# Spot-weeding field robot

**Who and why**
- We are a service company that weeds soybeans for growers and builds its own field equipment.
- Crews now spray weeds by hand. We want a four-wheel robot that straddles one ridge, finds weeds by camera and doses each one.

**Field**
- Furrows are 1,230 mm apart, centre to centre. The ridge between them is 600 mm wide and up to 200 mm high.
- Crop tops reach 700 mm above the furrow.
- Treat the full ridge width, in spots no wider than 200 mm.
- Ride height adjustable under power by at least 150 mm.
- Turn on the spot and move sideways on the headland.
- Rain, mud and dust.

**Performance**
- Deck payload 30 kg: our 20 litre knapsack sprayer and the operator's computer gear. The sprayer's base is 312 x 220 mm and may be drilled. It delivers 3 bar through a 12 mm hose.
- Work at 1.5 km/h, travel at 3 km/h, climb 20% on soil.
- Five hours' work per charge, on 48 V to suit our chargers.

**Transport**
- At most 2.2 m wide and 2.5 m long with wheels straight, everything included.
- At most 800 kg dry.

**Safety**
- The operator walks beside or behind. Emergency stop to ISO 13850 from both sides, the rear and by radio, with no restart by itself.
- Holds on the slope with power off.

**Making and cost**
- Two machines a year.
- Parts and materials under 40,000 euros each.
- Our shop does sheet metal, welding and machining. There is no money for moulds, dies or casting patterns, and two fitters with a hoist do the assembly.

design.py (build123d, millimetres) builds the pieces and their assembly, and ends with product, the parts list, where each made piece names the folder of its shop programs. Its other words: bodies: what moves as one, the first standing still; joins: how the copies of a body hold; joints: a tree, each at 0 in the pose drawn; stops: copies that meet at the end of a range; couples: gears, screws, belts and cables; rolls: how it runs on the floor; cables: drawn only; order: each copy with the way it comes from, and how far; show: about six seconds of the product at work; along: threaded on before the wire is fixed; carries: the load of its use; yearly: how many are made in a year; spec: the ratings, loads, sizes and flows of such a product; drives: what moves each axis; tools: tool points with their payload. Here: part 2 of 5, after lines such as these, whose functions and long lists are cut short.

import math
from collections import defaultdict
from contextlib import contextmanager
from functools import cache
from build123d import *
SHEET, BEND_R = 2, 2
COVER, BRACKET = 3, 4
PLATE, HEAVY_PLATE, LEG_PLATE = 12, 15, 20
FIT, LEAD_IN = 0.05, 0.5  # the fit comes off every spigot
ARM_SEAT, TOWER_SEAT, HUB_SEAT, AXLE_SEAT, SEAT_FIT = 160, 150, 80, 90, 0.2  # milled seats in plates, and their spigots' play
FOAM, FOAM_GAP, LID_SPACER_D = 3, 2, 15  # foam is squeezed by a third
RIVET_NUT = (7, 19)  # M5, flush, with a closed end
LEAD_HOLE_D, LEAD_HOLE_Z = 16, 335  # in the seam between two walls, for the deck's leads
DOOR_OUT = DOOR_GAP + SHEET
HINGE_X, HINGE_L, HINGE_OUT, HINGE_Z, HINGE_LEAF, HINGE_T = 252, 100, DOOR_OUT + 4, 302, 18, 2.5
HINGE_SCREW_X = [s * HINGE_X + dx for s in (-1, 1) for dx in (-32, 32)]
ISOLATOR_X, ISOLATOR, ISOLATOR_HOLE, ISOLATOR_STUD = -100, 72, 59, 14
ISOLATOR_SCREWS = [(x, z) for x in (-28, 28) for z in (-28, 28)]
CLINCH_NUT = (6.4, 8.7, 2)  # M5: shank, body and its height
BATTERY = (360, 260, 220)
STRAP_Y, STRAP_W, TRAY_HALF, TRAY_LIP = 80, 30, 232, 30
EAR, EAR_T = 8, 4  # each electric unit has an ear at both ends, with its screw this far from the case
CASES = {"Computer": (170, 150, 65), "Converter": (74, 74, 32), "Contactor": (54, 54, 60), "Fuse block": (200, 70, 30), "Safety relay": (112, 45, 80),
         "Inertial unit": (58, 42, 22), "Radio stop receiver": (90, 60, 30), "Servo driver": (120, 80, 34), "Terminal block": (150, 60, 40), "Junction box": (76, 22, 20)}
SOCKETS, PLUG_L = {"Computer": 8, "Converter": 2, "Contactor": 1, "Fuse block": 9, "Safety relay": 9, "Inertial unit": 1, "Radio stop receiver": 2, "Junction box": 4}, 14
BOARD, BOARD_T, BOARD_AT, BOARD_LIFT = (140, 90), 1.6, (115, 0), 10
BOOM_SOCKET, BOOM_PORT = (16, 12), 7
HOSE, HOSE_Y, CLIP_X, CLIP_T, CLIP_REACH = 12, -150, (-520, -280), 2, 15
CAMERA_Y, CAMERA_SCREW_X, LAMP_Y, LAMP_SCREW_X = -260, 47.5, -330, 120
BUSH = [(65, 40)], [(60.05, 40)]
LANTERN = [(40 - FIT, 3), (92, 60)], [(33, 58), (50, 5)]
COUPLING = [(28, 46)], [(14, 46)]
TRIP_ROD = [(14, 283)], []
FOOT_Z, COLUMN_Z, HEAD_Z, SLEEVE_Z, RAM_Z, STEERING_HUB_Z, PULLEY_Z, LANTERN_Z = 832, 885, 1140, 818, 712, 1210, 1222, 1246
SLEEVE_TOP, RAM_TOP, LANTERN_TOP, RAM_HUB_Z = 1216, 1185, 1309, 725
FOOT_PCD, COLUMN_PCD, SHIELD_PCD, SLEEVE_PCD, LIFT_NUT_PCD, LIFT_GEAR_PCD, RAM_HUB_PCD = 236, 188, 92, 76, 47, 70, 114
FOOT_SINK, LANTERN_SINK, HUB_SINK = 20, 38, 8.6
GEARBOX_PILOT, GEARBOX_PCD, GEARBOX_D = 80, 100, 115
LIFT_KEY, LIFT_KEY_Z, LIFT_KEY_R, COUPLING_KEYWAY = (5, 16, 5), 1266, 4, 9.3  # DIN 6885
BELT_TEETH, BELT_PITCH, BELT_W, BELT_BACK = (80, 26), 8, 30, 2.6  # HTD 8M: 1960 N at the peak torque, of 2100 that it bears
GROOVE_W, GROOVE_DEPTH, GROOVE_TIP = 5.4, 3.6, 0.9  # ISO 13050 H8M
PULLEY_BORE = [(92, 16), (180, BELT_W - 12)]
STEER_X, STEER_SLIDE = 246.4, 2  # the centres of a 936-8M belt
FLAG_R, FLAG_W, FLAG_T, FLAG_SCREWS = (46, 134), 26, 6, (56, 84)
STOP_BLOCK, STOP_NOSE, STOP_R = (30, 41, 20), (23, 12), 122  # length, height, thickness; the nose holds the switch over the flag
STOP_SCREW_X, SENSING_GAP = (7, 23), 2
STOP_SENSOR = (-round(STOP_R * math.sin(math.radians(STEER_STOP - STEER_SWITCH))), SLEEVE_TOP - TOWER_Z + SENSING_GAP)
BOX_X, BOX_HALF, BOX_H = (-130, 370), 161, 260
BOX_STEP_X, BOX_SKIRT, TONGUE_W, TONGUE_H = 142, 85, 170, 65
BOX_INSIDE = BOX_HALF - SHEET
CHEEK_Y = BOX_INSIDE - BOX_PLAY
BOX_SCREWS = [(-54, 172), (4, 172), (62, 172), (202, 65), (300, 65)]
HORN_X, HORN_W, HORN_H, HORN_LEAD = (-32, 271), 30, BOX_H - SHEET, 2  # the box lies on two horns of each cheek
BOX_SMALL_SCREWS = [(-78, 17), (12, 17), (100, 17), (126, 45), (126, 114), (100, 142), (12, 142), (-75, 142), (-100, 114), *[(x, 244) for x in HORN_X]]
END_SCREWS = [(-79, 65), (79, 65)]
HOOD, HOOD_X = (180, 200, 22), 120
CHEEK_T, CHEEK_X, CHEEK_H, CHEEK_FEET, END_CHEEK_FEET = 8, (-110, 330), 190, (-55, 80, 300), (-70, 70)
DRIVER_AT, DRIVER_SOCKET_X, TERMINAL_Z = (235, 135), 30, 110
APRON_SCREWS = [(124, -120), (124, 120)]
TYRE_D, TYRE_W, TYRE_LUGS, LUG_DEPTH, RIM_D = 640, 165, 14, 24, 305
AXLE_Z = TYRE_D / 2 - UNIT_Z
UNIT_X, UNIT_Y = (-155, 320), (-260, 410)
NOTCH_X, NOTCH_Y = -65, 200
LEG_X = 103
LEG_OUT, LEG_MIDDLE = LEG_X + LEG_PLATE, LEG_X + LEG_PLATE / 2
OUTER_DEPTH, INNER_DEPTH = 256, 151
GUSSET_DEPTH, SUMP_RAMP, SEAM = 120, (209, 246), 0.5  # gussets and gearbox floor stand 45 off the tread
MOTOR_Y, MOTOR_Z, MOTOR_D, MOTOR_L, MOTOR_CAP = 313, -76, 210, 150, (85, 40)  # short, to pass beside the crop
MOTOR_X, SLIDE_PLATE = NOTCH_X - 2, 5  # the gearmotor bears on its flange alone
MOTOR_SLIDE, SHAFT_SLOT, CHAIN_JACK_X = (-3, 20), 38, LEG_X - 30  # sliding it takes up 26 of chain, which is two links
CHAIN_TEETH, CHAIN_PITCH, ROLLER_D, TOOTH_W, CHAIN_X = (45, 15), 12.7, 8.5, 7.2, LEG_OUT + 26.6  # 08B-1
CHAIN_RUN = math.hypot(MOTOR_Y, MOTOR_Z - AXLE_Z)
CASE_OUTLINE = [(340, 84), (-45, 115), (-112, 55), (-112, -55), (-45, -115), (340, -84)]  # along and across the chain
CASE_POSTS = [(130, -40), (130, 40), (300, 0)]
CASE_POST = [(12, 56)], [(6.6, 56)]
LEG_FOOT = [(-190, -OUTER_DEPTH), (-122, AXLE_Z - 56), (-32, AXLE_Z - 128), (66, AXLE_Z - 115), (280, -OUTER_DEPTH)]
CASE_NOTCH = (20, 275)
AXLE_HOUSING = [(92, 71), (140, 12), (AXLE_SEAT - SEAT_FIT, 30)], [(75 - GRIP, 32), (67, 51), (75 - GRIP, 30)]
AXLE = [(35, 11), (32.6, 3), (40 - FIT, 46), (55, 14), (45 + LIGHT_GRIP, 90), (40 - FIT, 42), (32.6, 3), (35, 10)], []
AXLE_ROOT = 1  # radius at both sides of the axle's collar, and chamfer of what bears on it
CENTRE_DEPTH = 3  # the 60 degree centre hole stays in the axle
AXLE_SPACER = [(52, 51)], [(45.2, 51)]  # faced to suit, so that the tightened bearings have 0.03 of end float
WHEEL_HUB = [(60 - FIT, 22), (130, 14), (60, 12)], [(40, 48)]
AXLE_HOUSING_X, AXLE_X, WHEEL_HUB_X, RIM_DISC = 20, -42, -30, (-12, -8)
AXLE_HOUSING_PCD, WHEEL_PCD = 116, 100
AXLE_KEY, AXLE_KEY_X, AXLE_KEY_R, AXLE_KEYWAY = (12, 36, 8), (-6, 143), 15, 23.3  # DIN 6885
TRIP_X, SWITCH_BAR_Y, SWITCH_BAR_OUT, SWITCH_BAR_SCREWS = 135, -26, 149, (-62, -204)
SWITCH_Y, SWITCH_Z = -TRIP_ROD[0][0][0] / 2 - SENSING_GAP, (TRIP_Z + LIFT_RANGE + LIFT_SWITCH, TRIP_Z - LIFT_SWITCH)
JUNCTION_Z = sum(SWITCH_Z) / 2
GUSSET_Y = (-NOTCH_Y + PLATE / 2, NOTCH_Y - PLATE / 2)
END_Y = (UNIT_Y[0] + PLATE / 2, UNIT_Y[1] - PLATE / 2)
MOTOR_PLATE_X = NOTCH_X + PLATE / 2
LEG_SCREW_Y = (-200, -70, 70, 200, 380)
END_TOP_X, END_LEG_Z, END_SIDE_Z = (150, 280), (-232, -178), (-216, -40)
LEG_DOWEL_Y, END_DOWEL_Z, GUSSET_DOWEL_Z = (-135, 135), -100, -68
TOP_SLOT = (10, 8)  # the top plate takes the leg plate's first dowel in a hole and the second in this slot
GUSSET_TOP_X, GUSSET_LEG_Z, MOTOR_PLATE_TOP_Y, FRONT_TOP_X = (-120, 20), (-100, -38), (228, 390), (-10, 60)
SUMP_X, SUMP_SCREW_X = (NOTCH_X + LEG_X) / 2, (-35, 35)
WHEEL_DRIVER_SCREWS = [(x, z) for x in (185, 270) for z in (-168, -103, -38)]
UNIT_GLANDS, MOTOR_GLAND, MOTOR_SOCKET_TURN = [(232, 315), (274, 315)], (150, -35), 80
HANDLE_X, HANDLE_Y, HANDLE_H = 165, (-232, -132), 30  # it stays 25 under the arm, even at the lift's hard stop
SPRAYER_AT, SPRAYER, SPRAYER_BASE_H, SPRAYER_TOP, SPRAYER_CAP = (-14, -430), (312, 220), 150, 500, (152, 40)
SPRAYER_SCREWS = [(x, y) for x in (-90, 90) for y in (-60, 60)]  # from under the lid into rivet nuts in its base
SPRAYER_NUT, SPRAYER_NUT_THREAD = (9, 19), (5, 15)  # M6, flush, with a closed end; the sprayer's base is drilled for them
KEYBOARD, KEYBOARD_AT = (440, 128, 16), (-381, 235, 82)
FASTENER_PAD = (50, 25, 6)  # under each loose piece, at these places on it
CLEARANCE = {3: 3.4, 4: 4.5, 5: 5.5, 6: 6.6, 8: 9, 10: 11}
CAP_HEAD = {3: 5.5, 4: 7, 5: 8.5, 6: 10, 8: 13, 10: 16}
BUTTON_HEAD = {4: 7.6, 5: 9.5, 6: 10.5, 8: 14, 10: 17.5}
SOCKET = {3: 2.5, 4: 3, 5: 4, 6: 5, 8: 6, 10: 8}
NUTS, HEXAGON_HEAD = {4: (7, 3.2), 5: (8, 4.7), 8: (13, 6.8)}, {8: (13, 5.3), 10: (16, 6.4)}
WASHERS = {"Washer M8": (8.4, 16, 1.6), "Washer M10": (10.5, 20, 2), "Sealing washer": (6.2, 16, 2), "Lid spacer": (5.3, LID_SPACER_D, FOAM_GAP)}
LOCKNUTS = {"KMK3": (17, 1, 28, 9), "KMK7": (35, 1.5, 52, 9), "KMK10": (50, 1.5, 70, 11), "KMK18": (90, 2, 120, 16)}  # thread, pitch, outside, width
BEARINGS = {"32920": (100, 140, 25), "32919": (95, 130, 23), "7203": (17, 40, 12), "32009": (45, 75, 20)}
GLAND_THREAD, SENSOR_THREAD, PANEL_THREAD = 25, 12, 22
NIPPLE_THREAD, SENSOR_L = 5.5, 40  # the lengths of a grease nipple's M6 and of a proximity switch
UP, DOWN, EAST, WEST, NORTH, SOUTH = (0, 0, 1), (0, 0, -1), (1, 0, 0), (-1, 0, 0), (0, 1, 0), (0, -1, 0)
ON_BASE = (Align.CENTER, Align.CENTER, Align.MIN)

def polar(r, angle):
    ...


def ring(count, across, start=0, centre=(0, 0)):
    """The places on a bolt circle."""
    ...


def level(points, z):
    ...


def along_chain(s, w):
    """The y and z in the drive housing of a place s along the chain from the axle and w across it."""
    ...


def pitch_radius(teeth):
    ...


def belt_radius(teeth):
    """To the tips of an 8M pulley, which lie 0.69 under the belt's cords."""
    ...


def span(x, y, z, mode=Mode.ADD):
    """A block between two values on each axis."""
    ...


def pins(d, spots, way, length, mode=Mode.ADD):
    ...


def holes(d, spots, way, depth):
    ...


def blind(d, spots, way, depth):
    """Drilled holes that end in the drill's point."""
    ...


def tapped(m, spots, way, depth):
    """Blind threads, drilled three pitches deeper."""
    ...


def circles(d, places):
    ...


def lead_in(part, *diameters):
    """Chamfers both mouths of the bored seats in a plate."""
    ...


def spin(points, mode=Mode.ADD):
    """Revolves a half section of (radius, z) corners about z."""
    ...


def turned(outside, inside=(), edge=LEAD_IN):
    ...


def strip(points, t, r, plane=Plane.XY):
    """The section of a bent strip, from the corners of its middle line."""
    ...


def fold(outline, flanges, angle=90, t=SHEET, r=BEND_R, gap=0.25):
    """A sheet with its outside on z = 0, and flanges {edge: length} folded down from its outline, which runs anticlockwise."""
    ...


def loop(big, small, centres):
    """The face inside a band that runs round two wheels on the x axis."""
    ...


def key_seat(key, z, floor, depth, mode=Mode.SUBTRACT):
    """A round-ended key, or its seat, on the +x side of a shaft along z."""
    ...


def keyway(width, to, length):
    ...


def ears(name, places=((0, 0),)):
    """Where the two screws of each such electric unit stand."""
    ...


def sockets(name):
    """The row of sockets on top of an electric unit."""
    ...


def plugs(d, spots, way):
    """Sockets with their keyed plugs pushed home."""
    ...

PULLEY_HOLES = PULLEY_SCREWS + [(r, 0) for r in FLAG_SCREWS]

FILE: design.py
@cache
def make_steering_flag():
    with BuildPart() as flag:
        with BuildSketch():
            with Locations((sum(FLAG_R) / 2, 0)):
                RectangleRounded(FLAG_R[1] - FLAG_R[0], FLAG_W, 2)
            circles(CLEARANCE[8], [(r, 0) for r in FLAG_SCREWS])
        extrude(amount=FLAG_T)
    return flag.part


@cache
def make_stop_block():
    (length, height, thick), (nose, deep) = STOP_BLOCK, STOP_NOSE
    with BuildPart() as block:
        with BuildSketch() as outline:
            Polygon((0, 0), (length, 0), (length, height), (-nose, height), (-nose, height - deep), (0, height - deep), align=None)
            fillet(outline.vertices().group_by(Axis.X)[1].sort_by(Axis.Y)[-1], 2)
        extrude(amount=thick / 2, both=True)
        holes(SENSOR_THREAD, [(STOP_SENSOR[0], height, 0)], SOUTH, deep)
        tapped(5, [(x, 0, 0) for x in STOP_SCREW_X], NORTH, 10)
    return block.part


@cache
def make_lift_lantern():
    top = LANTERN_TOP - LANTERN_Z
    with BuildPart() as lantern:
        turned(*LANTERN)
        holes(CLEARANCE[6], level(ring(4, SLEEVE_PCD), top), DOWN, LANTERN[0][1][1])
        holes(11, level(ring(4, SLEEVE_PCD), top), DOWN, LANTERN_SINK)
        tapped(5, level(ring(4, LIFT_GEAR_PCD, 45), top), DOWN, 12)
    return lantern.part


@cache
def make_lift_coupling():
    with BuildPart() as coupling:
        turned(*COUPLING)
        keyway(LIFT_KEY[0], COUPLING_KEYWAY, COUPLING[0][0][1])
        holes(4, [(-14, 0, 12)], EAST, 10)
    return coupling.part


# ================================================================ Corner box
@cache
def make_box_shell():
    """The top and the two ends."""
    inner, outer, top = BOX_X[0] + SHEET / 2, BOX_X[1] - SHEET / 2, BOX_H - SHEET / 2
    with BuildPart() as shell:
        extrude(strip([(inner, 0), (inner, top), (outer, top), (outer, -TONGUE_H)], SHEET, BEND_R, Plane.XZ), BOX_INSIDE, both=True)
        for s in (-1, 1):
            span((BOX_X[1] - SHEET, BOX_X[1]), (s * TONGUE_W / 2, s * BOX_HALF), (-TONGUE_H, 0), Mode.SUBTRACT)
        holes(CLEARANCE[6], [(BOX_X[1], y, z) for y, z in END_SCREWS], WEST, SHEET)
        with BuildSketch(Plane.XY.offset(BOX_H)):  # open under the hood
            with Locations((HOOD_X, 0)):
                RectangleRounded(HOOD[0] - 20, HOOD[1] - 20, 10)
        extrude(amount=-SHEET, mode=Mode.SUBTRACT)
    return shell.part


@cache
def make_box_side():
    (inner, outer), step = BOX_X, BOX_STEP_X
    with BuildPart() as side:
        with BuildSketch() as outline:
            Polygon((inner, -BOX_SKIRT), (step, -BOX_SKIRT), (step, 0), (outer, 0), (outer, BOX_H), (inner, BOX_H), align=None)
            fillet(outline.vertices().group_by(Axis.Y)[-1], BEND_R + SHEET)
            circles(CLEARANCE[6], BOX_SCREWS)  # a size up, for what welding moves
            circles(CLEARANCE[5], BOX_SMALL_SCREWS)
        extrude(amount=SHEET / 2, both=True)
    return side.part


@cache
def make_box_hood():
    x, y, height = HOOD[0] / 2, HOOD[1] / 2, HOOD[2]
    with BuildPart() as hood:
        fold([(-x, -y), (x, -y), (x, y), (-x, y)], dict.fromkeys(range(4), height))
    return hood.part


@cache
def make_box_apron():
    leg = BOX_STEP_X - APRON_SCREWS[0][0] - SHEET / 2
    with BuildPart() as apron:
        extrude(strip([(-10, -SHEET / 2), (leg, -SHEET / 2), (leg, PLATE - BOX_SKIRT)], SHEET, BEND_R, Plane.XZ), CHEEK_Y - 0.5, both=True)
        holes(CLEARANCE[5], [(0, y, 0) for _, y in APRON_SCREWS], DOWN, SHEET)
    return apron.part


@cache
def make_cheek():
    """Carries one side of the box, and a driver."""
    with BuildPart() as cheek:
        with BuildSketch():
            with Locations((sum(CHEEK_X) / 2, CHEEK_H / 2)):
                RectangleRounded(CHEEK_X[1] - CHEEK_X[0], CHEEK_H, 3)
            with Locations(*[(x, 0) for x in HORN_X]):
                Rectangle(HORN_W, HORN_H, align=(Align.CENTER, Align.MIN))
            with Locations((12, 80)):
                RectangleRounded(180, 92, 15, mode=Mode.SUBTRACT)
            circles(5, BOX_SCREWS)
            circles(4, BOX_SMALL_SCREWS + ears("Servo driver", [DRIVER_AT]))
        extrude(amount=CHEEK_T / 2, both=True)
        chamfer(cheek.edges().filter_by(Axis.X).group_by(Axis.Y)[-1], HORN_LEAD)
        tapped(4, [(x, 0, 0) for x in CHEEK_FEET], NORTH, 10)
    return cheek.part


@cache
def make_end_cheek():
    with BuildPart() as cheek:
        with BuildSketch():
            RectangleRounded(190, 145, 3, align=(Align.CENTER, Align.MIN))
            with Locations((0, 38)):
                RectangleRounded(110, 58, 10, mode=Mode.SUBTRACT)
            circles(5, END_SCREWS)
            circles(4, ears("Terminal block", [(0, TERMINAL_Z)]))
        extrude(amount=CHEEK_T / 2, both=True)
        tapped(4, [(y, 0, 0) for y in END_CHEEK_FEET], NORTH, 10)
    return cheek.part


# ================================================================ Drive housing: each plate serves both hands, turned over
# The edges on which they stand against each other are milled, and left bare of paint
EDGE_THREAD, EDGE_DOWEL = 15, 13
LEG_DOWELS = [(y, END_DOWEL_Z) for y in END_Y] + [(y, GUSSET_DOWEL_Z) for y in GUSSET_Y]
MOTOR_SLOT_Y, MOTOR_SLOT = MOTOR_Y + sum(MOTOR_SLIDE) / 2, MOTOR_SLIDE[1] - MOTOR_SLIDE[0]


def top_screws():
    return [(x, y) for x in END_TOP_X for y in END_Y] + [(x, y) for x in GUSSET_TOP_X for y in GUSSET_Y]


def gearbox_case_screws():
    return [(MOTOR_PLATE_X, y) for y in MOTOR_PLATE_TOP_Y] + [(x, END_Y[1]) for x in FRONT_TOP_X]


@cache
def make_top_plate():
    (inner, outer), (rear, front) = UNIT_X, UNIT_Y
    with BuildPart() as plate:
        with BuildSketch():
            Polygon((inner, rear), (outer, rear), (outer, front), (NOTCH_X, front), (NOTCH_X, NOTCH_Y), (inner, NOTCH_Y), align=None)
            circles(HUB_SEAT, [(0, 0)])
            circles(8, ring(6, RAM_HUB_PCD, 15))
            circles(CLEARANCE[8], [(LEG_MIDDLE, y) for y in LEG_SCREW_Y])
            circles(8, [(LEG_MIDDLE, LEG_DOWEL_Y[0])])
            with Locations((LEG_MIDDLE, LEG_DOWEL_Y[1])):
                SlotOverall(*TOP_SLOT, rotation=90, mode=Mode.SUBTRACT)
            circles(CLEARANCE[6], top_screws() + gearbox_case_screws())
            circles(CLEARANCE[5], [(HANDLE_X, y) for y in HANDLE_Y])
            circles(TRIP_ROD[0][0][0] + 2 * SENSING_GAP, [(TRIP_X, 0)])
            circles(GLAND_THREAD, UNIT_GLANDS)
        extrude(amount=PLATE / 2, both=True)
        lead_in(plate, HUB_SEAT)
    return plate.part


@cache
def make_leg_plate():
    rear, front = UNIT_Y
    with BuildPart() as plate:
        with BuildSketch():
            Polygon((front, 0), (rear, 0), (rear, -OUTER_DEPTH), *LEG_FOOT, (front, -OUTER_DEPTH), align=None)
            circles(AXLE_SEAT, [(0, AXLE_Z)])
            circles(8, ring(6, AXLE_HOUSING_PCD, 90, (0, AXLE_Z)))
            with Locations((MOTOR_SLOT_Y, MOTOR_Z)):  # the gearmotor slides in these slots to tension the chain
                SlotCenterToCenter(MOTOR_SLOT, SHAFT_SLOT, mode=Mode.SUBTRACT)
                with Locations(*ring(4, GEARBOX_PCD, 45)):
                    SlotCenterToCenter(MOTOR_SLOT, CLEARANCE[10], mode=Mode.SUBTRACT)
            circles(CLEARANCE[6], [(y, z) for y in END_Y for z in END_LEG_Z] + [(y, z) for y in GUSSET_Y for z in GUSSET_LEG_Z])
            circles(6, [along_chain(*p) for p in CASE_POSTS] + [(SWITCH_BAR_Y, z) for z in SWITCH_BAR_SCREWS] + LEG_DOWELS)
            circles(GLAND_THREAD, [MOTOR_GLAND])
        extrude(amount=LEG_PLATE / 2, both=True)
        lead_in(plate, AXLE_SEAT)
        tapped(8, [(y, 0, 0) for y in LEG_SCREW_Y], SOUTH, 20)
        blind(8, [(y, 0, 0) for y in LEG_DOWEL_Y], SOUTH, EDGE_DOWEL)
    return plate.part


@cache
def make_slide_plate():
    """Takes the wheel gearbox's pilot, so that only its shaft passes the leg plate."""
    with BuildPart() as plate:
        with BuildSketch():
            RectangleRounded(GEARBOX_PCD - 8, GEARBOX_PCD - 8, 10)
            circles(GEARBOX_PILOT + 0.4, [(0, 0)])
            circles(CLEARANCE[10], ring(4, GEARBOX_PCD, 45))
        extrude(amount=SLIDE_PLATE)
    return plate.part


def end_plate():
    outer = UNIT_X[1] - COVER
    span((LEG_OUT, outer), (-OUTER_DEPTH, 0), (-PLATE / 2, PLATE / 2))
    tapped(6, [(x, 0, 0) for x in END_TOP_X], SOUTH, EDGE_THREAD)
    tapped(6, [(LEG_OUT, z, 0) for z in END_LEG_Z], EAST, EDGE_THREAD + 2)
    blind(6, [(LEG_OUT, END_DOWEL_Z, 0)], EAST, EDGE_DOWEL)
    tapped(5, [(outer, z, 0) for z in END_SIDE_Z], WEST, 12)
    tapped(5, [(x, -OUTER_DEPTH, 0) for x in END_TOP_X], NORTH, 12)


@cache
def make_front_end_plate():
    with BuildPart() as plate:
        end_plate()
        holes(CLEARANCE[5], level(WHEEL_DRIVER_SCREWS, PLATE / 2), DOWN, PLATE)
    return plate.part


@cache
def make_rear_end_plate():
    with BuildPart() as plate:
        end_plate()
    return plate.part


@cache
def make_gusset():
    """The front one holds the jack screw that tensions the chain."""
    with BuildPart() as gusset:
        with BuildSketch():
            Polygon((LEG_X, 0), (UNIT_X[0], 0), (UNIT_X[0], -70), (NOTCH_X, -GUSSET_DEPTH), (LEG_X, -GUSSET_DEPTH), align=None)
            circles(8, [(CHAIN_JACK_X, MOTOR_Z)])
        extrude(amount=PLATE / 2, both=True)
        tapped(6, [(x, 0, 0) for x in GUSSET_TOP_X], SOUTH, EDGE_THREAD)
        tapped(6, [(LEG_X, z, 0) for z in GUSSET_LEG_Z], WEST, EDGE_THREAD + 2)
        blind(6, [(LEG_X, GUSSET_DOWEL_Z, 0)], WEST, EDGE_DOWEL)
        tapped(5, [(SUMP_X, -GUSSET_DEPTH, 0)], NORTH, 12)
    return gusset.part


@cache
def make_motor_plate():
    rear, front, (high, low) = NOTCH_Y + SEAM, UNIT_Y[1], (y + 2 for y in SUMP_RAMP)
    with BuildPart() as plate:
        with BuildSketch():
            Polygon((front, 0), (rear, 0), (rear, -GUSSET_DEPTH), (high, -GUSSET_DEPTH), (low, -INNER_DEPTH), (front, -INNER_DEPTH), align=None)
            with Locations((MOTOR_SLOT_Y, MOTOR_Z)):
                SlotCenterToCenter(MOTOR_SLOT, GEARBOX_D + 8, mode=Mode.SUBTRACT)
        extrude(amount=PLATE / 2, both=True)
        tapped(6, [(y, 0, 0) for y in MOTOR_PLATE_TOP_Y], SOUTH, EDGE_THREAD)
    return plate.part


@cache
def make_gearbox_front():
    with BuildPart() as plate:
        span((NOTCH_X + PLATE, LEG_X - SEAM), (-INNER_DEPTH, 0), (-PLATE / 2, PLATE / 2))
        tapped(6, [(x, 0, 0) for x in FRONT_TOP_X], SOUTH, EDGE_THREAD)
        tapped(5, [(SUMP_X + x, -INNER_DEPTH, 0) for x in SUMP_SCREW_X], NORTH, 12)
    return plate.part


@cache
def make_gearbox_floor():
    """Cranked up behind the gearbox, away from the tread. Its x is the housing's y."""
    high, low = (-depth - SHEET / 2 for depth in (GUSSET_DEPTH, INNER_DEPTH))
    with BuildPart() as cover:
        extrude(strip([(NOTCH_Y - PLATE, high), (SUMP_RAMP[0], high), (SUMP_RAMP[1], low), (UNIT_Y[1], low)], SHEET, BEND_R, Plane.XZ), (LEG_X - NOTCH_X) / 2 - SEAM, both=True)
        holes(CLEARANCE[5], [(GUSSET_Y[1], 0, -GUSSET_DEPTH)] + [(END_Y[1], x, -INNER_DEPTH) for x in SUMP_SCREW_X], DOWN, SHEET)
    return cover.part


@cache
def make_side_cover():
    with BuildPart() as cover:
        span(UNIT_Y, (-OUTER_DEPTH - COVER, 0), (-COVER / 2, COVER / 2))
        holes(CLEARANCE[5], [(y, z, COVER / 2) for y in END_Y for z in END_SIDE_Z], DOWN, COVER)
    return cover.part


@cache
def make_bottom_cover():
    with BuildPart() as cover:
        span((LEG_OUT, UNIT_X[1] - COVER), UNIT_Y, (-COVER / 2, COVER / 2))
        span((LEG_OUT, LEG_OUT + CASE_POST[0][0][1] + SHEET + 1), CASE_NOTCH, (-COVER, COVER), Mode.SUBTRACT)
        holes(CLEARANCE[5], [(x, y, COVER / 2) for x in END_TOP_X for y in END_Y], DOWN, COVER)
    return cover.part


JUNCTION_SCREWS = [(TRIP_X, z) for z, _ in ears("Junction box", [(JUNCTION_Z, 0)])]


@cache
def make_switch_bar():
    """It is screwed on from inside the housing: nothing stands out toward the tyre."""
    with BuildPart() as bar:
        span((LEG_OUT, SWITCH_BAR_OUT), (SWITCH_Z[1] - 14, SWITCH_Z[0] + 14), (-PLATE / 2, PLATE / 2))
        holes(SENSOR_THREAD, [(TRIP_X, z, PLATE / 2) for z in SWITCH_Z], DOWN, PLATE)
        holes(4, level(JUNCTION_SCREWS, PLATE / 2), DOWN, PLATE)
        holes(CLEARANCE[6], [(LEG_OUT, z, 0) for z in SWITCH_BAR_SCREWS], EAST, SWITCH_BAR_OUT - LEG_OUT)
    return bar.part


# ================================================================ Axle and chain case
@cache
def make_axle_housing():
    with BuildPart() as housing:
        turned(*AXLE_HOUSING)
        holes(CLEARANCE[8], level(ring(6, AXLE_HOUSING_PCD), LEG_X - AXLE_HOUSING_X), DOWN, PLATE)
    return housing.part


@cache
def make_axle():
    with BuildPart() as axle:
        turned(*AXLE)
        roots = [(AXLE[0][k][0], sum(length for _, length in AXLE[0][:n])) for k, n in ((2, 3), (4, 4))]
        fillet([e for e in axle.edges().filter_by(GeomType.CIRCLE) if any(math.dist((2 * e.radius, e.arc_center.Z), root) < 0.01 for root in roots)], AXLE_ROOT)
        with Locations(Plane((0, 0, sum(length for _, length in AXLE[0])), z_dir=DOWN)):
            Cone(CENTRE_DEPTH * math.tan(math.radians(30)), 0, CENTRE_DEPTH, align=ON_BASE, mode=Mode.SUBTRACT)
        for x in AXLE_KEY_X:
            key_seat(AXLE_KEY, x - AXLE_X, AXLE_KEY_R, 6)
    return axle.part


@cache
def make_axle_spacer():
    with BuildPart() as spacer:
        turned(*AXLE_SPACER)
    return spacer.part


@cache
def make_wheel_hub():
    with BuildPart() as hub:
        turned(*WHEEL_HUB, AXLE_ROOT)
        keyway(AXLE_KEY[0], AXLE_KEYWAY, WHEEL_HUB[1][0][1])
        holes(10, level(ring(4, WHEEL_PCD, 45), RIM_DISC[1] - WHEEL_HUB_X), UP, WHEEL_HUB[0][1][1])  # four M10 on 100
    return hub.part


@cache
def make_chain_case():
    with BuildPart() as case:
        fold(CASE_OUTLINE, dict.fromkeys(range(5), CASE_POST[0][0][1] + SHEET))
        holes(CLEARANCE[6], level(CASE_POSTS, 0), DOWN, SHEET)
    return case.part


@cache
def make_case_post():
    with BuildPart() as post:
        turned(*CASE_POST)
    return post.part


# ================================================================ Bought: fasteners, bearings and seals
def hexagon(across, z, height, mode=Mode.ADD):
    with BuildSketch(Plane.XY.offset(z)) as outline:
        RegularPolygon(across / 2, 6, major_radius=False)
    extrude(outline.sketch, height, mode=mode)


def shank(m, length):
    return [(0, -length), (m / 2 - 0.5, -length), (m / 2, 0.5 - length)]


@cache
def make_cap_screw(m, length):
    head = CAP_HEAD[m] / 2
    with BuildPart() as screw:
        spin([*shank(m, length), (m / 2, 0), (head, 0), (head, m), (0, m)])
        hexagon(SOCKET[m], m, -0.55 * m, Mode.SUBTRACT)
    return screw.part


@cache
def make_button_screw(m, length):
    head = BUTTON_HEAD[m] / 2
    with BuildPart() as screw:
        spin([*shank(m, length), (m / 2, 0), (head, 0), (0.9 * head, 0.22 * m), (0.45 * head, 0.55 * m), (0, 0.55 * m)])
        hexagon(0.6 * m, 0.55 * m, -0.35 * m, Mode.SUBTRACT)
    return screw.part


@cache
def make_countersunk_screw(m, length):
    with BuildPart() as screw:
        spin([*shank(m, length), (m / 2, -0.62 * m), (1.12 * m, 0), (0, 0)])
        hexagon(round(0.6 * m), 0, -0.43 * m, Mode.SUBTRACT)
    return screw.part


@cache
def make_set_screw(m, length):
    with BuildPart() as screw:
        spin([*shank(m, length), (m / 2, 0), (0, 0)])
        hexagon(m / 2, 0, -0.4 * length, Mode.SUBTRACT)
    return screw.part


@cache
def make_hexagon_screw(m, length):
    across_flats, height = HEXAGON_HEAD[m]
    with BuildPart() as screw:
        spin([*shank(m, length), (m / 2, 0), (0, 0)])
        hexagon(across_flats, 0, height)
    return screw.part


@cache
def make_nut(m, across, height):
    with BuildPart() as nut:
        hexagon(across, 0, height)
        holes(m, [(0, 0, 0)], UP, height)
    return nut.part


@cache
def make_washer(name):
    bore, outside, thick = WASHERS[name]
    with BuildPart() as washer:
        Cylinder(outside / 2, thick, align=ON_BASE)
        holes(bore, [(0, 0, 0)], UP, thick)
    return washer.part


@cache
def make_clinch_nut():
    neck, body, height = CLINCH_NUT
    with BuildPart() as nut:
        spin([(2.5, -0.9), (neck / 2, -0.9), (neck / 2, 0), (body / 2, 0), (body / 2, height), (2.5, height)])
    return nut.part


@cache
def make_grease_nipple(angled):
    """The angled one's head points along -x."""
    with BuildPart() as nipple:
        spin([*shank(6, NIPPLE_THREAD), (3, 0), (0, 0)])
        hexagon(9 if angled else 7, 0, 12 if angled else 3)
        with Locations(Plane((-3, 0, 7.5), z_dir=WEST) if angled else Plane.XY):
            Cylinder(2.2, 7, align=ON_BASE)
            with Locations((0, 0, 7)):
                Sphere(3.25)
    return nipple.part


RIVET_NUT_THREAD = (6, 16)


@cache
def make_rivet_nut():
    # Without the bulge that setting raises inside the tube
    with BuildPart() as nut:
        pins(RIVET_NUT[0], [(0, 0, 0)], DOWN, RIVET_NUT[1])
        holes(5.6, [(0, 0, 0)], DOWN, RIVET_NUT_THREAD[0])
        holes(5, [(0, 0, 0)], DOWN, RIVET_NUT_THREAD[1])
    return nut.part


@cache
def make_locknut(name):
    """A grub screw in its rim presses a piece of its own thread against the shaft, and locks it at any setting."""
    thread, _, outside, width = LOCKNUTS[name]
    face = (thread + 0.6 * (outside - thread)) / 2
    with BuildPart() as nut:
        spin([(thread / 2, 0), (face, 0), (outside / 2, width / 4), (outside / 2, width), (thread / 2, width)])
        with PolarLocations(outside / 2, 4):
            Box(0.07 * outside + 1, 0.06 * outside + 2, width, align=ON_BASE, mode=Mode.SUBTRACT)
        holes(width / 3, [(*polar(outside / 2, 45), 0.6 * width)], (-1, -1, 0), 2)
    return nut.part


@cache
def make_dowel(d, length):
    with BuildPart() as dowel:
        turned([(d, length)], edge=0.1 * d)
    return dowel.part


@cache
def make_key(width, length, height):
    with BuildPart() as key:
        key_seat((width, length), 0, 0, height, Mode.ADD)
    return key.part


@cache
def make_standoff():
    with BuildPart() as standoff:
        hexagon(5.5, 0, BOARD_LIFT)
        pins(3, [(0, 0, 0)], DOWN, 6)
        holes(3, [(0, 0, BOARD_LIFT)], DOWN, 7)
    return standoff.part


@cache
def make_bearing_ring(name, outer):
    """The inner ring has the rollers or balls; a taper roller's is widest at z = 0."""
    bore, outside, width = BEARINGS[name]
    race, taper = (bore + 0.38 * (outside - bore)) / 2, 2 * name.startswith("32")
    edge = 1 if taper else 0.6
    wall, gap, way = (outside / 2, 0.1, -1) if outer else (bore / 2, 0, 1)
    with BuildPart() as bearing:
        spin([(wall, edge), (wall + way * edge, 0), (race + taper + gap, 0), (race - taper + gap, width), (wall + way * edge, width), (wall, width - edge)])
    return bearing.part


BEARING_SHIELD = 0.5


@cache
def make_bearing_shield():
    bore, outside, _ = BEARINGS["32919"]
    with BuildPart() as shield:
        Cylinder(outside / 2 - 0.5, BEARING_SHIELD, align=ON_BASE)
        holes(bore, [(0, 0, 0)], UP, BEARING_SHIELD)
    return shield.part


@cache
def make_ram_bush():
    with BuildPart() as bush:
        turned(*BUSH)
    return bush.part


@cache
def make_lip_seal(shaft, outside, width):
    with BuildPart() as seal:
        spin([(outside / 2, 0), (outside / 2, width), (outside / 2 - 2, width), (outside / 2 - 2, 2), (shaft / 2 + 1.6, 2), (shaft / 2 + 1.6, width - 1),
              (shaft / 2, width - 1), (shaft / 2, width - 2), (shaft / 2 + 0.5, 0)])
    return seal.part


@cache
def make_plug(bore):
    r = bore / 2
    ribs = [corner for z in (3, 8) for corner in ((r, z), (r + 0.5, z), (r, z + 2))]
    with BuildPart() as plug:
        spin([(0, -2), (r + 3, -2), (r + 3, 0), (r, 0), *ribs, (r - 1, 12), (r - 3, 12), (r - 3, 0), (0, 0)])
    return plug.part


@cache
def make_grommet():
    # Without the membrane that its leads pierce
    groove, bore = LEAD_HOLE_D / 2, 5.5
    with BuildPart() as grommet:
        spin([(bore, 2), (groove + 2.5, 2), (groove + 2.5, 0), (groove, 0), (groove, -SHEET), (groove + 1, -SHEET), (groove - 1, -SHEET - 3), (bore, -SHEET - 3)])
    return grommet.part


@cache
def make_battery_pad():
    with BuildPart() as pad:
        Box(BATTERY[0] - 20, STRAP_W, FOAM, align=ON_BASE)
    return pad.part


@cache
def make_gland(split=False):
    # Without the rubber insert, which has a hole for each of its cables and grips them
    with BuildPart() as gland:
        spin([(8.5, -11), (GLAND_THREAD / 2, -11), (GLAND_THREAD / 2, 0), (14, 0), (14, 22), (11, 28), (8.5, 28)])
        hexagon(30, 0, 5)
        hexagon(30, 9, 11)
        holes(17, [(0, 0, 0)], UP, 28)
        if split:  # its halves close round a lead whose plug has gone through the bare hole
            for s in (-1, 1):
                span((s * 13, s * 20), (-0.25, 0.25), (1, 28), Mode.SUBTRACT)
    return gland.part


@cache
def make_proximity_switch():
    """It senses at z = 0."""
    with BuildPart() as switch:
        turned([(SENSOR_THREAD, SENSOR_L - 8), (8, 8)])
    return switch.part


# ================================================================ Bought: drives
def ribbed(d, z, length, count, depth):
    """A motor's finned case along z."""
    with BuildSketch(Plane.XY.offset(z)) as section:
        Circle(d / 2 - depth)
        with PolarLocations(d / 2 - depth, count):
            Rectangle(2 * depth, 0.35 * math.pi * d / count)
    extrude(section.sketch, length)


STEER_GEARBOX_L, STEER_MOTOR, MOTOR_SOCKET_Z = 243, (104, 85), 35
LIFT_GEARBOX_L, LIFT_MOTOR = 62, (58, 70)
GEARBOX_THREAD = 20
WHEEL_GEARBOX_X, STEER_SHAFT, WHEEL_SHAFT = LEG_X - SLIDE_PLATE, (18, 75), (28, 60)  # a shaft's collar and end, from the flange


@cache
def make_planetary_gearbox(length):
    """The output face lies on z = 0."""
    with BuildPart() as gearbox:
        spin([(0, -length), (GEARBOX_D / 2, -length), (GEARBOX_D / 2, 0), (GEARBOX_PILOT / 2 - FIT / 2, 0), (GEARBOX_PILOT / 2 - FIT / 2, 4), (17.55, 4), (17.55, -40), (0, -40)])
        holes(10, level(ring(4, GEARBOX_PCD, 45), 0), DOWN, GEARBOX_THREAD)
    return gearbox.part


@cache
def make_gearbox_shaft(collar, length):
    with BuildPart() as shaft:
        spin([(0, -39.9), (17.5, -39.9), (17.5, collar), (12.5, collar), (12.5, length), (0, length)])
        key_seat((8, 28), length - 16, 8.5, 7, Mode.ADD)
    return shaft.part


@cache
def make_steering_motor():
    d, length = STEER_MOTOR
    with BuildPart() as motor:
        ribbed(d, -length + 6, length - 12, 24, 5)
        pins(d, [(0, 0, -6)], UP, 6)
        pins(d - 8, [(0, 0, -length)], UP, 6)
        plugs(16, [(d / 2 - 6, 0, -MOTOR_SOCKET_Z)], EAST)
    return motor.part


@cache
def make_wheel_motor():
    with BuildPart() as motor:
        ribbed(MOTOR_D, -MOTOR_L + 22, MOTOR_L - 44, 18, 11)
        pins(MOTOR_D - 4, [(0, 0, -MOTOR_L), (0, 0, -22)], UP, 22)
        pins(13, level(ring(6, MOTOR_D - 30), -MOTOR_L), DOWN, 6)
        plugs(18, [(MOTOR_D / 2 - 4, 0, 11 - MOTOR_L)], EAST)
        pins(14, [(MOTOR_D / 2 - 14, 0, 45 - MOTOR_L)], EAST, 28)  # the brake's hand release, for towing
        span((MOTOR_D / 2 + 8, MOTOR_D / 2 + 14), (-30, 30), (39 - MOTOR_L, 51 - MOTOR_L))  # its grip stands clear of the gusset
    return motor.part


@cache
def make_encoder_cap():
    with BuildPart() as cap:
        Cylinder(MOTOR_CAP[0] / 2, MOTOR_CAP[1], align=ON_BASE)
        fillet(cap.edges().group_by(Axis.Z)[-1], 5)
    return cap.part


@cache
def make_lift_gearbox():
    """The output face lies on z = 0 and looks down."""
    with BuildPart() as gearbox:
        with BuildSketch():
            RectangleRounded(62, 62, 5)
            circles(CLEARANCE[5], ring(4, LIFT_GEAR_PCD, 45))
        extrude(amount=6)
        pins(LIFT_MOTOR[0], [(0, 0, 6)], UP, LIFT_GEARBOX_L - 6)
        pins(50 - FIT, [(0, 0, 0)], DOWN, 3)
        holes(17.1, [(0, 0, -3)], UP, 28)
    return gearbox.part


@cache
def make_lift_motor():
    with BuildPart() as motor:
        turned([LIFT_MOTOR], edge=2)
        plugs(12, [(LIFT_MOTOR[0] / 2 - 2, 0, MOTOR_SOCKET_Z)], EAST)
    return motor.part


@cache
def make_lift_gearbox_shaft():
    with BuildPart() as shaft:
        spin([(0, -30), (7, -30), (7, -6.8), (8.5, -6.8), (8.5, 24.9), (0, 24.9)])
        key_seat((5, 16), -19, 4, 5, Mode.ADD)
    return shaft.part


LIFT_SCREW, LIFT_SCREW_Z = [(24, 287), (17, 34), (14, 21)], 935
LIFT_NUT_FLANGE, LIFT_NUT_BODY = (62, 10), (38 - FIT, 40)

@cache
def make_lift_screw():
    with BuildPart() as screw:
        turned(LIFT_SCREW)
        key_seat(LIFT_KEY, LIFT_KEY_Z - LIFT_SCREW_Z, LIFT_KEY_R, 5)
    return screw.part


@cache
def make_lift_nut():
    with BuildPart() as nut:
        turned([LIFT_NUT_BODY, LIFT_NUT_FLANGE], [(24.2, LIFT_NUT_BODY[1] + LIFT_NUT_FLANGE[1])])
        holes(CLEARANCE[4], level(ring(4, LIFT_NUT_PCD, 45), LIFT_NUT_BODY[1]), UP, LIFT_NUT_FLANGE[1])
    return nut.part


MOTOR_PULLEY_HUB, SET_SCREW_Z = 25, 10


def belt_grooves(teeth, z, width):
    """Round at the root, with a radius at each tooth's tip."""
    rim, half = belt_radius(teeth), GROOVE_W / 2
    flank, mouth = rim - GROOVE_DEPTH + half, half + GROOVE_TIP
    with BuildSketch(mode=Mode.PRIVATE) as groove:
        with BuildLine():
            ThreePointArc((flank, half), (rim - GROOVE_DEPTH, 0), (flank, -half))
            for s in (-1, 1):
                TangentArc((flank, s * half), (rim, s * mouth), tangent=(1, 0))
            Line((rim, -mouth), (rim, mouth))
        make_face()
    with BuildSketch(Plane.XY.offset(z)) as grooves:
        with PolarLocations(0, teeth):
            add(groove.sketch)
    extrude(grooves.sketch, width, mode=Mode.SUBTRACT)


@cache
def make_steering_pulley():
    width = sum(length for _, length in PULLEY_BORE)
    with BuildPart() as pulley:
        turned([(2 * belt_radius(BELT_TEETH[0]), width)], PULLEY_BORE)
        belt_grooves(BELT_TEETH[0], 0, width)
        holes(8, level(PULLEY_HOLES, 0), UP, PULLEY_BORE[0][1])
    return pulley.part


@cache
def make_motor_pulley():
    teeth = BELT_TEETH[1]
    with BuildPart() as pulley:
        turned([(44, MOTOR_PULLEY_HUB), (74, 1.5), (2 * belt_radius(teeth), BELT_W + 3), (74, 1.5)], [(25, MOTOR_PULLEY_HUB + BELT_W + 6)], 0.3)
        belt_grooves(teeth, MOTOR_PULLEY_HUB + 1.5, BELT_W + 3)
        keyway(8, 15.8, MOTOR_PULLEY_HUB + BELT_W + 6)
        holes(6, [(-22, 0, SET_SCREW_Z)], EAST, 12)
    return pulley.part


@cache
def make_steering_belt():
    # Its back, which lies on the pulleys' tips; its teeth are left out
    big, small = (belt_radius(teeth) + 0.02 for teeth in BELT_TEETH)
    with BuildPart() as belt:
        extrude(loop(big + BELT_BACK, small + BELT_BACK, STEER_X) - loop(big, small, STEER_X), BELT_W)
    return belt.part


def sprocket_teeth(teeth, z):
    with BuildSketch(Plane.XY.offset(z - TOOTH_W / 2)) as wheel:
        Circle(pitch_radius(teeth) + 3)
        with PolarLocations(pitch_radius(teeth) + 3, teeth):
            SlotCenterToCenter(6, ROLLER_D + 0.2, mode=Mode.SUBTRACT)
    extrude(wheel.sketch, TOOTH_W)


AXLE_SPROCKET_L, MOTOR_SPROCKET_X = 43, WHEEL_GEARBOX_X + WHEEL_SHAFT[0]


@cache
def make_axle_sprocket():
    with BuildPart() as sprocket:
        turned([(55, 13), (70, AXLE_SPROCKET_L - 13)], edge=1)  # the outer seal runs on its neck
        sprocket_teeth(CHAIN_TEETH[0], CHAIN_X - LEG_OUT)
        holes(40, [(0, 0, 0)], UP, AXLE_SPROCKET_L)
        keyway(AXLE_KEY[0], AXLE_KEYWAY, AXLE_SPROCKET_L)
    return sprocket.part


@cache
def make_motor_sprocket():
    with BuildPart() as sprocket:
        turned([(45, 32)])
        sprocket_teeth(CHAIN_TEETH[1], CHAIN_X - MOTOR_SPROCKET_X)
        holes(25, [(0, 0, 0)], UP, 32)
        keyway(8, 15.8, 32)
        holes(6, [(-22.5, 0, SET_SCREW_Z - 2)], EAST, 12)
    return sprocket.part


@cache
def make_drive_chain():
    # Both rows of link plates, and the rollers of the two free runs
    big, small = (pitch_radius(teeth) for teeth in CHAIN_TEETH)
    slope = math.degrees(math.asin((big - small) / CHAIN_RUN))
    rollers = [Vector(k * CHAIN_PITCH, big).rotate(Axis.Z, -slope) for k in range(4, 35)]
    with BuildPart() as chain:
        links = loop(big + 5.9, small + 5.9, CHAIN_RUN) - loop(big - 5.9, small - 5.9, CHAIN_RUN)
        for z in (TOOTH_W / 2 + 0.05, -TOOTH_W / 2 - 3.05):
            extrude(Pos(0, 0, z) * links, 3, dir=UP)
        pins(ROLLER_D, [(p.X, s * p.Y, -8) for p in rollers for s in (-1, 1)], UP, 16)
    return chain.part


@cache
def make_tyre():
    """A tiller tyre: the lugs of its two sides lie in a staggered V."""
    half, seat, crown = TYRE_W / 2, RIM_D / 2, TYRE_D / 2

    def section(radius, width, shoulder, inside):
        with BuildSketch(Plane.XZ) as outline:
            Polygon((inside, -width + 22), (seat + 70, -width), (radius, -width), (radius, width), (seat + 70, width), (inside, width - 22), align=None)
            fillet(outline.vertices().group_by(Axis.X)[-1], shoulder)
            fillet([v for v in outline.vertices() if abs(v.X - seat - 70) < 0.1], 60)
        return outline.sketch

    with BuildPart() as lug:
        revolve(section(crown, half, 16, seat), Axis.Z)
        with BuildSketch(Plane.YZ.offset(crown - 75)):
            Polygon((-11, -10), (11, -10), (70, half), (46, half), align=None)
        extrude(amount=80, mode=Mode.INTERSECT)
    with BuildPart() as tyre:
        revolve(section(crown - LUG_DEPTH, half - 3, 48, seat), Axis.Z)
        with PolarLocations(0, TYRE_LUGS):
            add(lug.part)
        with PolarLocations(0, TYRE_LUGS, 180 / TYRE_LUGS):
            add(mirror(lug.part, Plane.XY, mode=Mode.PRIVATE))
        revolve(section(crown - LUG_DEPTH - 8, half - 11, 40, seat - 1), Axis.Z, mode=Mode.SUBTRACT)
    return tyre.part


@cache
def make_rim():
    seat, bead, (outer, inner) = RIM_D / 2, TYRE_W / 2 - 25, RIM_DISC
    with BuildPart() as rim:
        spin([(30, outer), (seat - 18, outer), (seat - 18, -30), (seat - 3, -40), (seat - 3, -bead - 7), (seat + 14, -bead - 9), (seat + 14, -bead - 6), (seat, -bead - 2), (seat, -38), (seat - 15, -28),
              (seat - 15, 28), (seat, 38), (seat, bead + 2), (seat + 14, bead + 6), (seat + 14, bead + 9), (seat - 3, bead + 7), (seat - 3, 40), (seat - 18, 30), (seat - 18, inner), (31, inner), (30, inner - 1)])
        holes(CLEARANCE[10], level(ring(4, WHEEL_PCD, 45), outer), UP, inner - outer)
        holes(40, level(ring(4, 200), outer), UP, inner - outer)
    return rim.part


# ================================================================ Bought: electrics
def electric_case(name, fins=0, hole=CLEARANCE[4]):
    length, width, height = CASES[name]
    Box(length, width, height, align=ON_BASE)
    Box(length + 4 * EAR, width / 2, EAR_T, align=ON_BASE)
    holes(hole, level(ears(name), 0), UP, EAR_T)
    if fins:
        with Locations((0, 0, height)):
            with GridLocations(length / (fins + 1), width / 2 + 12, fins, 2):
                Box(length / (fins + 1) / 2, width / 2 - 12, height / 3, mode=Mode.SUBTRACT)
    if name in SOCKETS:
        plugs(min(18, 0.75 * length / SOCKETS[name], length / 4), sockets(name), UP)


@cache
def make_finned_unit(name):
    with BuildPart() as unit:
        electric_case(name, fins=8)
    return unit.part


@cache
def make_servo_driver():
    _, width, height = CASES["Servo driver"]
    with BuildPart() as driver:
        electric_case("Servo driver", fins=8)
        for s in (-1, 1):
            plugs(14, [(x, s * width / 2, height / 2) for x in (-DRIVER_SOCKET_X, DRIVER_SOCKET_X)], (0, s, 0))
    return driver.part


@cache
def make_terminal_block():
    length, width, height = CASES["Terminal block"]
    with BuildPart() as block:
        electric_case("Terminal block")
        with Locations((0, 0, height)):
            with GridLocations(length / 14, width - 14, 13, 2):
                Cylinder(3.5, 8, mode=Mode.SUBTRACT)
    return block.part


@cache
def make_plain_unit(name, hole=CLEARANCE[4]):
    with BuildPart() as unit:
        electric_case(name, hole=hole)
    return unit.part


CONTACTOR_STUD_X, MIRROR_CONTACT = 18, (0, -CASES["Contactor"][1] / 2, 30)


@cache
def make_contactor():
    with BuildPart() as contactor:
        electric_case("Contactor")
        pins(8, [(x, 0, CASES["Contactor"][2]) for x in (-CONTACTOR_STUD_X, CONTACTOR_STUD_X)], UP, PLUG_L)
        plugs(10, [MIRROR_CONTACT], SOUTH)
    return contactor.part


@cache
def make_fuse_block():
    height = CASES["Fuse block"][2]
    with BuildPart() as block:
        electric_case("Fuse block")
        for x, _, _ in sockets("Fuse block")[3:]:
            span((x - 4, x + 4), (13, 32), (height, height + 14))
    return block.part


WHEEL_DRIVER, WHEEL_DRIVER_SOCKETS = (110, 170, 44), (72, (-41, -14, 14, 41))


@cache
def make_wheel_driver():
    """x is its height."""
    middle = Vector(WHEEL_DRIVER_SCREWS[1]) / 2 + Vector(WHEEL_DRIVER_SCREWS[4]) / 2
    with BuildPart() as driver:
        Box(WHEEL_DRIVER[1], WHEEL_DRIVER[0], WHEEL_DRIVER[2], align=ON_BASE)
        with Locations((0, 0, WHEEL_DRIVER[2])):
            with GridLocations(0, 12, 1, 8):
                Box(WHEEL_DRIVER[1] - 50, 6, 16, mode=Mode.SUBTRACT)
        plugs(19, [(s * WHEEL_DRIVER_SOCKETS[0], y, WHEEL_DRIVER[2]) for s in (-1, 1) for y in WHEEL_DRIVER_SOCKETS[1]], UP)
        holes(5, [(z - middle.Y, x - middle.X, 0) for x, z in WHEEL_DRIVER_SCREWS], UP, 10)
    return driver.part


BATTERY_POLE_X = 120


@cache
def make_battery():
    with BuildPart() as battery:
        Box(*BATTERY, align=ON_BASE)
        fillet(battery.edges().filter_by(Axis.Y), 6)
        pins(18, [(x, 0, BATTERY[2]) for x in (-BATTERY_POLE_X, BATTERY_POLE_X)], UP, PLUG_L)
        plugs(16, [(0, 0, BATTERY[2])], UP)
        for s in (-1, 1):  # handles, for two people or a hoist's slings
            side = s * BATTERY[1] / 2
            extrude(strip([(-60, side), (-60, side + s * 36), (60, side + s * 36), (60, side)], 10, 6, Plane.XY.offset(BATTERY[2] - 25)), 8, both=True)
    return battery.part


PANEL_BACK = 40


def panel_device(front):
    """What stands out of the panel, as (radius, z) corners, on an M22 barrel that holds its terminals."""
    spin([(0, -PANEL_BACK), (10, -PANEL_BACK), (10, -12), (PANEL_THREAD / 2, -12), (PANEL_THREAD / 2, 0), *front, (0, front[-1][1])])


@cache
def make_stop_button():
    with BuildPart() as button:
        panel_device([(15, 0), (15, 12), (9, 12), (9, 20), (20, 20), (20, 28), (14, 34)])
    return button.part


@cache
def make_reset_button():
    with BuildPart() as button:
        panel_device([(15, 0), (15, 10), (11, 10), (11, 13)])
    return button.part


@cache
def make_isolator():
    """Its square body lies behind the panel, with two M10 studs."""
    back = PANEL_BACK - 16
    with BuildPart() as isolator:
        with BuildSketch(Plane.XY.offset(-SHEET)):
            RectangleRounded(ISOLATOR, ISOLATOR, 8)
        extrude(amount=SHEET - back)
        pins(ISOLATOR_HOLE - 1, [(0, 0, -SHEET)], UP, 12)
        span((-26, 26), (-6, 6), (10, 34))
        pins(10, [(0, y, -back) for y in (-ISOLATOR_STUD, ISOLATOR_STUD)], DOWN, PANEL_BACK - back)
        holes(5, level(ISOLATOR_SCREWS, -SHEET), DOWN, 12)
    return isolator.part


@cache
def make_charging_socket():
    with BuildPart() as socket:
        panel_device([(18, 0), (18, 5), (14, 5), (14, 24)])
    return socket.part


@cache
def make_aerial():
    with BuildPart() as aerial:
        panel_device([(13, 0), (13, 8), (7, 14), (7, 70), (4, 85), (3, 170)])
    return aerial.part


CAMERA, LAMP = (124, 29, 26), (300, 30, 20)


@cache
def make_camera():
    with BuildPart() as camera:
        with BuildSketch():
            SlotOverall(*CAMERA[:2])
        extrude(amount=-CAMERA[2])
        holes(12, [(x, 0, -CAMERA[2]) for x in (-47, -18, 47)], UP, 1)
        holes(4, [(x, 0, 0) for x in (-CAMERA_SCREW_X, CAMERA_SCREW_X)], DOWN, 8)
    return camera.part


@cache
def make_lamp():
    with BuildPart() as lamp:
        span((-LAMP[0] / 2, LAMP[0] / 2), (-LAMP[1] / 2, LAMP[1] / 2), (-LAMP[2], 0))
        holes(4, [(x, 0, 0) for x in (-LAMP_SCREW_X, LAMP_SCREW_X)], DOWN, 8)
    return lamp.part


NOZZLE_L, FITTING_L, PORT_THREAD = 85, 24, 10  # both have M10 x 1


@cache
def make_nozzle_valve():
    with BuildPart() as valve:
        spin([(0, PORT_THREAD), (5, PORT_THREAD), (5, 0), (11, 0), (11, -62), (14, -62), (14, -76), (5, -76), (4, -NOZZLE_L), (0, -NOZZLE_L)])
        pins(28, [(0, 0, -32)], NORTH, 48)
        holes(4, [(0, 0, PORT_THREAD)], DOWN, NOZZLE_L + PORT_THREAD)
    return valve.part


@cache
def make_hose_fitting():
    with BuildPart() as fitting:
        spin([(0, -PORT_THREAD), (5, -PORT_THREAD), (5, 0), (9, 0), (9, FITTING_L), (0, FITTING_L)])
        hexagon(19, 0, 8)
        holes(6, [(0, 0, -PORT_THREAD)], UP, FITTING_L + PORT_THREAD)
    return fitting.part


@cache
def make_boom_socket():
    with BuildPart() as socket:
        Cylinder(BOOM_SOCKET[0] / 2, BOOM_SOCKET[1], align=ON_BASE)
        holes(10, [(0, 0, 0)], UP, BOOM_SOCKET[1])
    return socket.part


@cache
def make_hose_clip():
    r = HOSE / 2 + CLIP_T
    with BuildPart() as clip:
        pins(2 * r, [(-6, 0, -r)], EAST, 12)
        span((-6, 6), (0, CLIP_REACH + 7), (-CLIP_T, 0))
        holes(HOSE + 0.2, [(-6, 0, -r)], EAST, 12)
        holes(CLEARANCE[4], [(0, CLIP_REACH, 0)], DOWN, CLIP_T)
    return clip.part


# ================================================================ Bought: door fittings and handles
def hinge_leaf(knuckles, way, under):
    """One leaf of a butt hinge about x; way says whether it points up or down."""
    span((-HINGE_L / 2, HINGE_L / 2), (under, under + HINGE_T), (way * 5, way * (HINGE_LEAF + 7)))
    for k in knuckles:
        ends = (HINGE_L * (k / 5 - 0.5) + 0.1, HINGE_L * (k / 5 - 0.3) - 0.1)
        pins(8, [(ends[0], 0, 0)], EAST, ends[1] - ends[0])
        span(ends, (under, -1), (0, way * 6))
    holes(CLEARANCE[4], [(x - HINGE_X, under, way * HINGE_LEAF) for x in HINGE_SCREW_X[2:]], NORTH, HINGE_T)


@cache
def make_fixed_hinge_leaf():
    with BuildPart() as leaf:
        hinge_leaf((0, 2, 4), 1, -HINGE_OUT)
        pins(4, [(-HINGE_L / 2, 0, 0)], EAST, HINGE_L)
    return leaf.part


@cache
def make_door_hinge_leaf():
    with BuildPart() as leaf:
        hinge_leaf((1, 3), -1, DOOR_OUT - HINGE_OUT)
        holes(4.1, [(-HINGE_L / 2, 0, 0)], EAST, HINGE_L)
    return leaf.part


@cache
def make_door_pull():
    with BuildPart() as pull:
        span((-46, 46), (0, 8), (-32, 7))
        for x in (-18, 18):
            span((x - 5, x + 5), (5, 8), (-32, 7), Mode.SUBTRACT)
        holes(4, [(x - HINGE_X, 0, 0) for x in HINGE_SCREW_X[2:]], NORTH, 8)
    return pull.part


LATCH_BACK = DOOR_OUT + SHEET - 0.1


@cache
def make_latch_barrel():
    with BuildPart() as barrel:
        spin([(5.05, -LATCH_BACK), (PANEL_THREAD / 2, -LATCH_BACK), (PANEL_THREAD / 2, 0), (16, 0), (14, 6), (5.05, 6)])
    return barrel.part


@cache
def make_latch_handle():
    with BuildPart() as handle:
        spin([(0, -LATCH_BACK - 0.1), (5, -LATCH_BACK - 0.1), (5, 6.1), (9, 6.1), (9, 30), (0, 30)])
        span((-3.5, 3.5), (-3.5, 3.5), (-LATCH_BACK - 2.1, -LATCH_BACK))
        with BuildSketch(Plane.XY.offset(26)):
            SlotOverall(107, 20)
        extrude(amount=14)
        holes(4, [(0, 0, -LATCH_BACK - 2.1)], UP, 10)
    return handle.part


@cache
def make_latch_cam():
    """Its tip has a ramp at each side, which draws the door in from 4 ajar."""
    middle = -LATCH_BACK - 1.1
    with BuildPart() as cam:
        span((-9, 9), (-9, 22), (middle - 1, middle + 1))
        span((-4, 4), (22, 26), (middle - 1, middle + 1))
        extrude(strip([(-15, middle - 4), (-5, middle), (5, middle), (15, middle - 4)], 2, 1, Plane.XZ.offset(-26)), 12, dir=NORTH)
        span((-3.5, 3.5), (-3.5, 3.5), (middle - 1, middle + 1), Mode.SUBTRACT)
    return cam.part


@cache
def make_pull_handle():
    half = (HANDLE_Y[1] - HANDLE_Y[0]) / 2
    with BuildPart() as handle:
        extrude(strip([(-half, 0), (-half, HANDLE_H - 5), (half, HANDLE_H - 5), (half, 0)], 10, 6, Plane.XZ), 12, both=True)
        holes(5, [(x, 0, 0) for x in (-half, half)], UP, 12)
    return handle.part


# ================================================================ Bought: what stands on the deck
def rounded_rows(rows, wall=0):
    """Sections for a loft, from rows of z, width, depth and corner radius."""
    sections = []
    for z, width, depth, r in rows:
        with BuildSketch(Plane.XY.offset(z)) as section:
            RectangleRounded(width - 2 * wall, depth - 2 * wall, r - wall)
        sections.append(section.sketch)
    return sections


STRAP_BAR, STRAP_X = ((-40, 50), (-117, -111), (410, 425)), (-19, 29)  # the shoulder straps are looped round it
TANK_WALL = 3
SPRAYER_TANK = [(SPRAYER_BASE_H, 308, 216, 48), (260, 308, 216, 52), (370, 296, 212, 58), (450, 272, 200, 64), (485, 240, 184, 68), (SPRAYER_TOP, 190, 160, 70)]


@cache
def make_sprayer_base():
    with BuildPart() as base:
        with BuildSketch():
            RectangleRounded(*SPRAYER, 50)
        extrude(amount=SPRAYER_BASE_H)
        fillet(base.edges().group_by(Axis.Z)[0], 10)
        pins(16, [(-SPRAYER[0] / 2, 0, 14)], WEST, 18)  # outlet
        pins(46, [(-SPRAYER[0] / 2, 0, 126)], WEST, 32)  # pressure knob
        for x in (-80, 80):  # eyes for the straps' hooks
            span((x - 12, x + 12), (-SPRAYER[1] / 2, 8 - SPRAYER[1] / 2), (24, 42), Mode.SUBTRACT)
            pins(5, [(x - 12, 3 - SPRAYER[1] / 2, 33)], EAST, 24)
        holes(SPRAYER_NUT[0], level(SPRAYER_SCREWS, 0), UP, SPRAYER_NUT[1] + 1)
    return base.part


@cache
def make_sprayer_nut():
    # Without the bulge that setting raises behind the base's shell
    with BuildPart() as nut:
        pins(SPRAYER_NUT[0], [(0, 0, 0)], DOWN, SPRAYER_NUT[1])
        holes(CLEARANCE[6], [(0, 0, 0)], DOWN, SPRAYER_NUT_THREAD[0])
        holes(6, [(0, 0, 0)], DOWN, SPRAYER_NUT_THREAD[1])
    return nut.part


@cache
def make_sprayer_tank():
    with BuildPart() as inside:
        loft(rounded_rows(SPRAYER_TANK, TANK_WALL))
        span(*[(-SPRAYER[0], SPRAYER[0])] * 2, (SPRAYER_BASE_H + TANK_WALL, SPRAYER_TOP - TANK_WALL), Mode.INTERSECT)
    with BuildPart() as tank:
        loft(rounded_rows(SPRAYER_TANK))
        pins(SPRAYER_CAP[0] - 12, [(0, 0, SPRAYER_TOP)], UP, 25)
        add(inside.part, mode=Mode.SUBTRACT)
        holes(SPRAYER_CAP[0] - 28, [(0, 0, SPRAYER_TOP - 5)], UP, 30)
        span(*STRAP_BAR)
        pins(12, [(x, -105, 327) for x in (-69, 69)], SOUTH, 6)  # studs for a back pad
        with Locations(*[(x + s * 18.1, -109, sum(STRAP_BAR[2]) / 2) for x in STRAP_X for s in (-1, 1)]):
            Box(6, 16, 15)
    return tank.part


@cache
def make_sprayer_cap():
    d, height = SPRAYER_CAP
    with BuildPart() as cap:
        Cylinder(d / 2, height - 10, align=ON_BASE)
        fillet(cap.edges().group_by(Axis.Z)[-1], 5)
        span((-d / 2 + 10, d / 2 - 10), (-7, 7), (height - 10, height + 4))
        holes(d - 12, [(0, 0, 0)], UP, 23)
    return cap.part


@cache
def make_sprayer_harness():
    """Two padded straps; the loose end of the right one runs round to the base's side."""
    with BuildPart() as harness:
        with BuildSketch(Plane.XZ.offset(SPRAYER[1] / 2)) as straps:
            with Locations(*[(x, 0) for x in STRAP_X]):
                Polygon((-18, 40), (18, 40), (25, 120), (25, 340), (15, 375), (15, 435), (-15, 435), (-15, 375), (-25, 340), (-25, 120), align=None)
        extrude(straps.sketch, 12)
        for x in STRAP_X:
            span((x - 15, x + 15), (-SPRAYER[1] / 2, -106), (402, 435))
        span(*STRAP_BAR, Mode.SUBTRACT)
        with BuildSketch(Plane.XY.offset(14)) as tail:
            with BuildLine():
                FilletPolyline((34, -116), (85, -152), (215, -122), (205, -76), (SPRAYER[0] / 2 - 1.5, -76), radius=14)
            trace(line_width=4)
        extrude(tail.sketch, 34, dir=UP)
    return harness.part


@cache
def make_fastener_pad():
    """Both halves, snapped together."""
    with BuildPart() as pad:
        Box(*FASTENER_PAD, align=ON_BASE)
    return pad.part


def keys(columns, rows, pitch, y, z):
    with Locations((0, y, z)):
        with GridLocations(pitch, pitch, columns, rows):
            Box(pitch - 3, pitch - 3, 2.5, align=ON_BASE)


@cache
def make_keyboard():
    with BuildPart() as keyboard:
        with BuildSketch():
            RectangleRounded(*KEYBOARD[:2], 8)
        extrude(amount=KEYBOARD[2])
        keys(22, 6, 19, 0, KEYBOARD[2])
    return keyboard.part
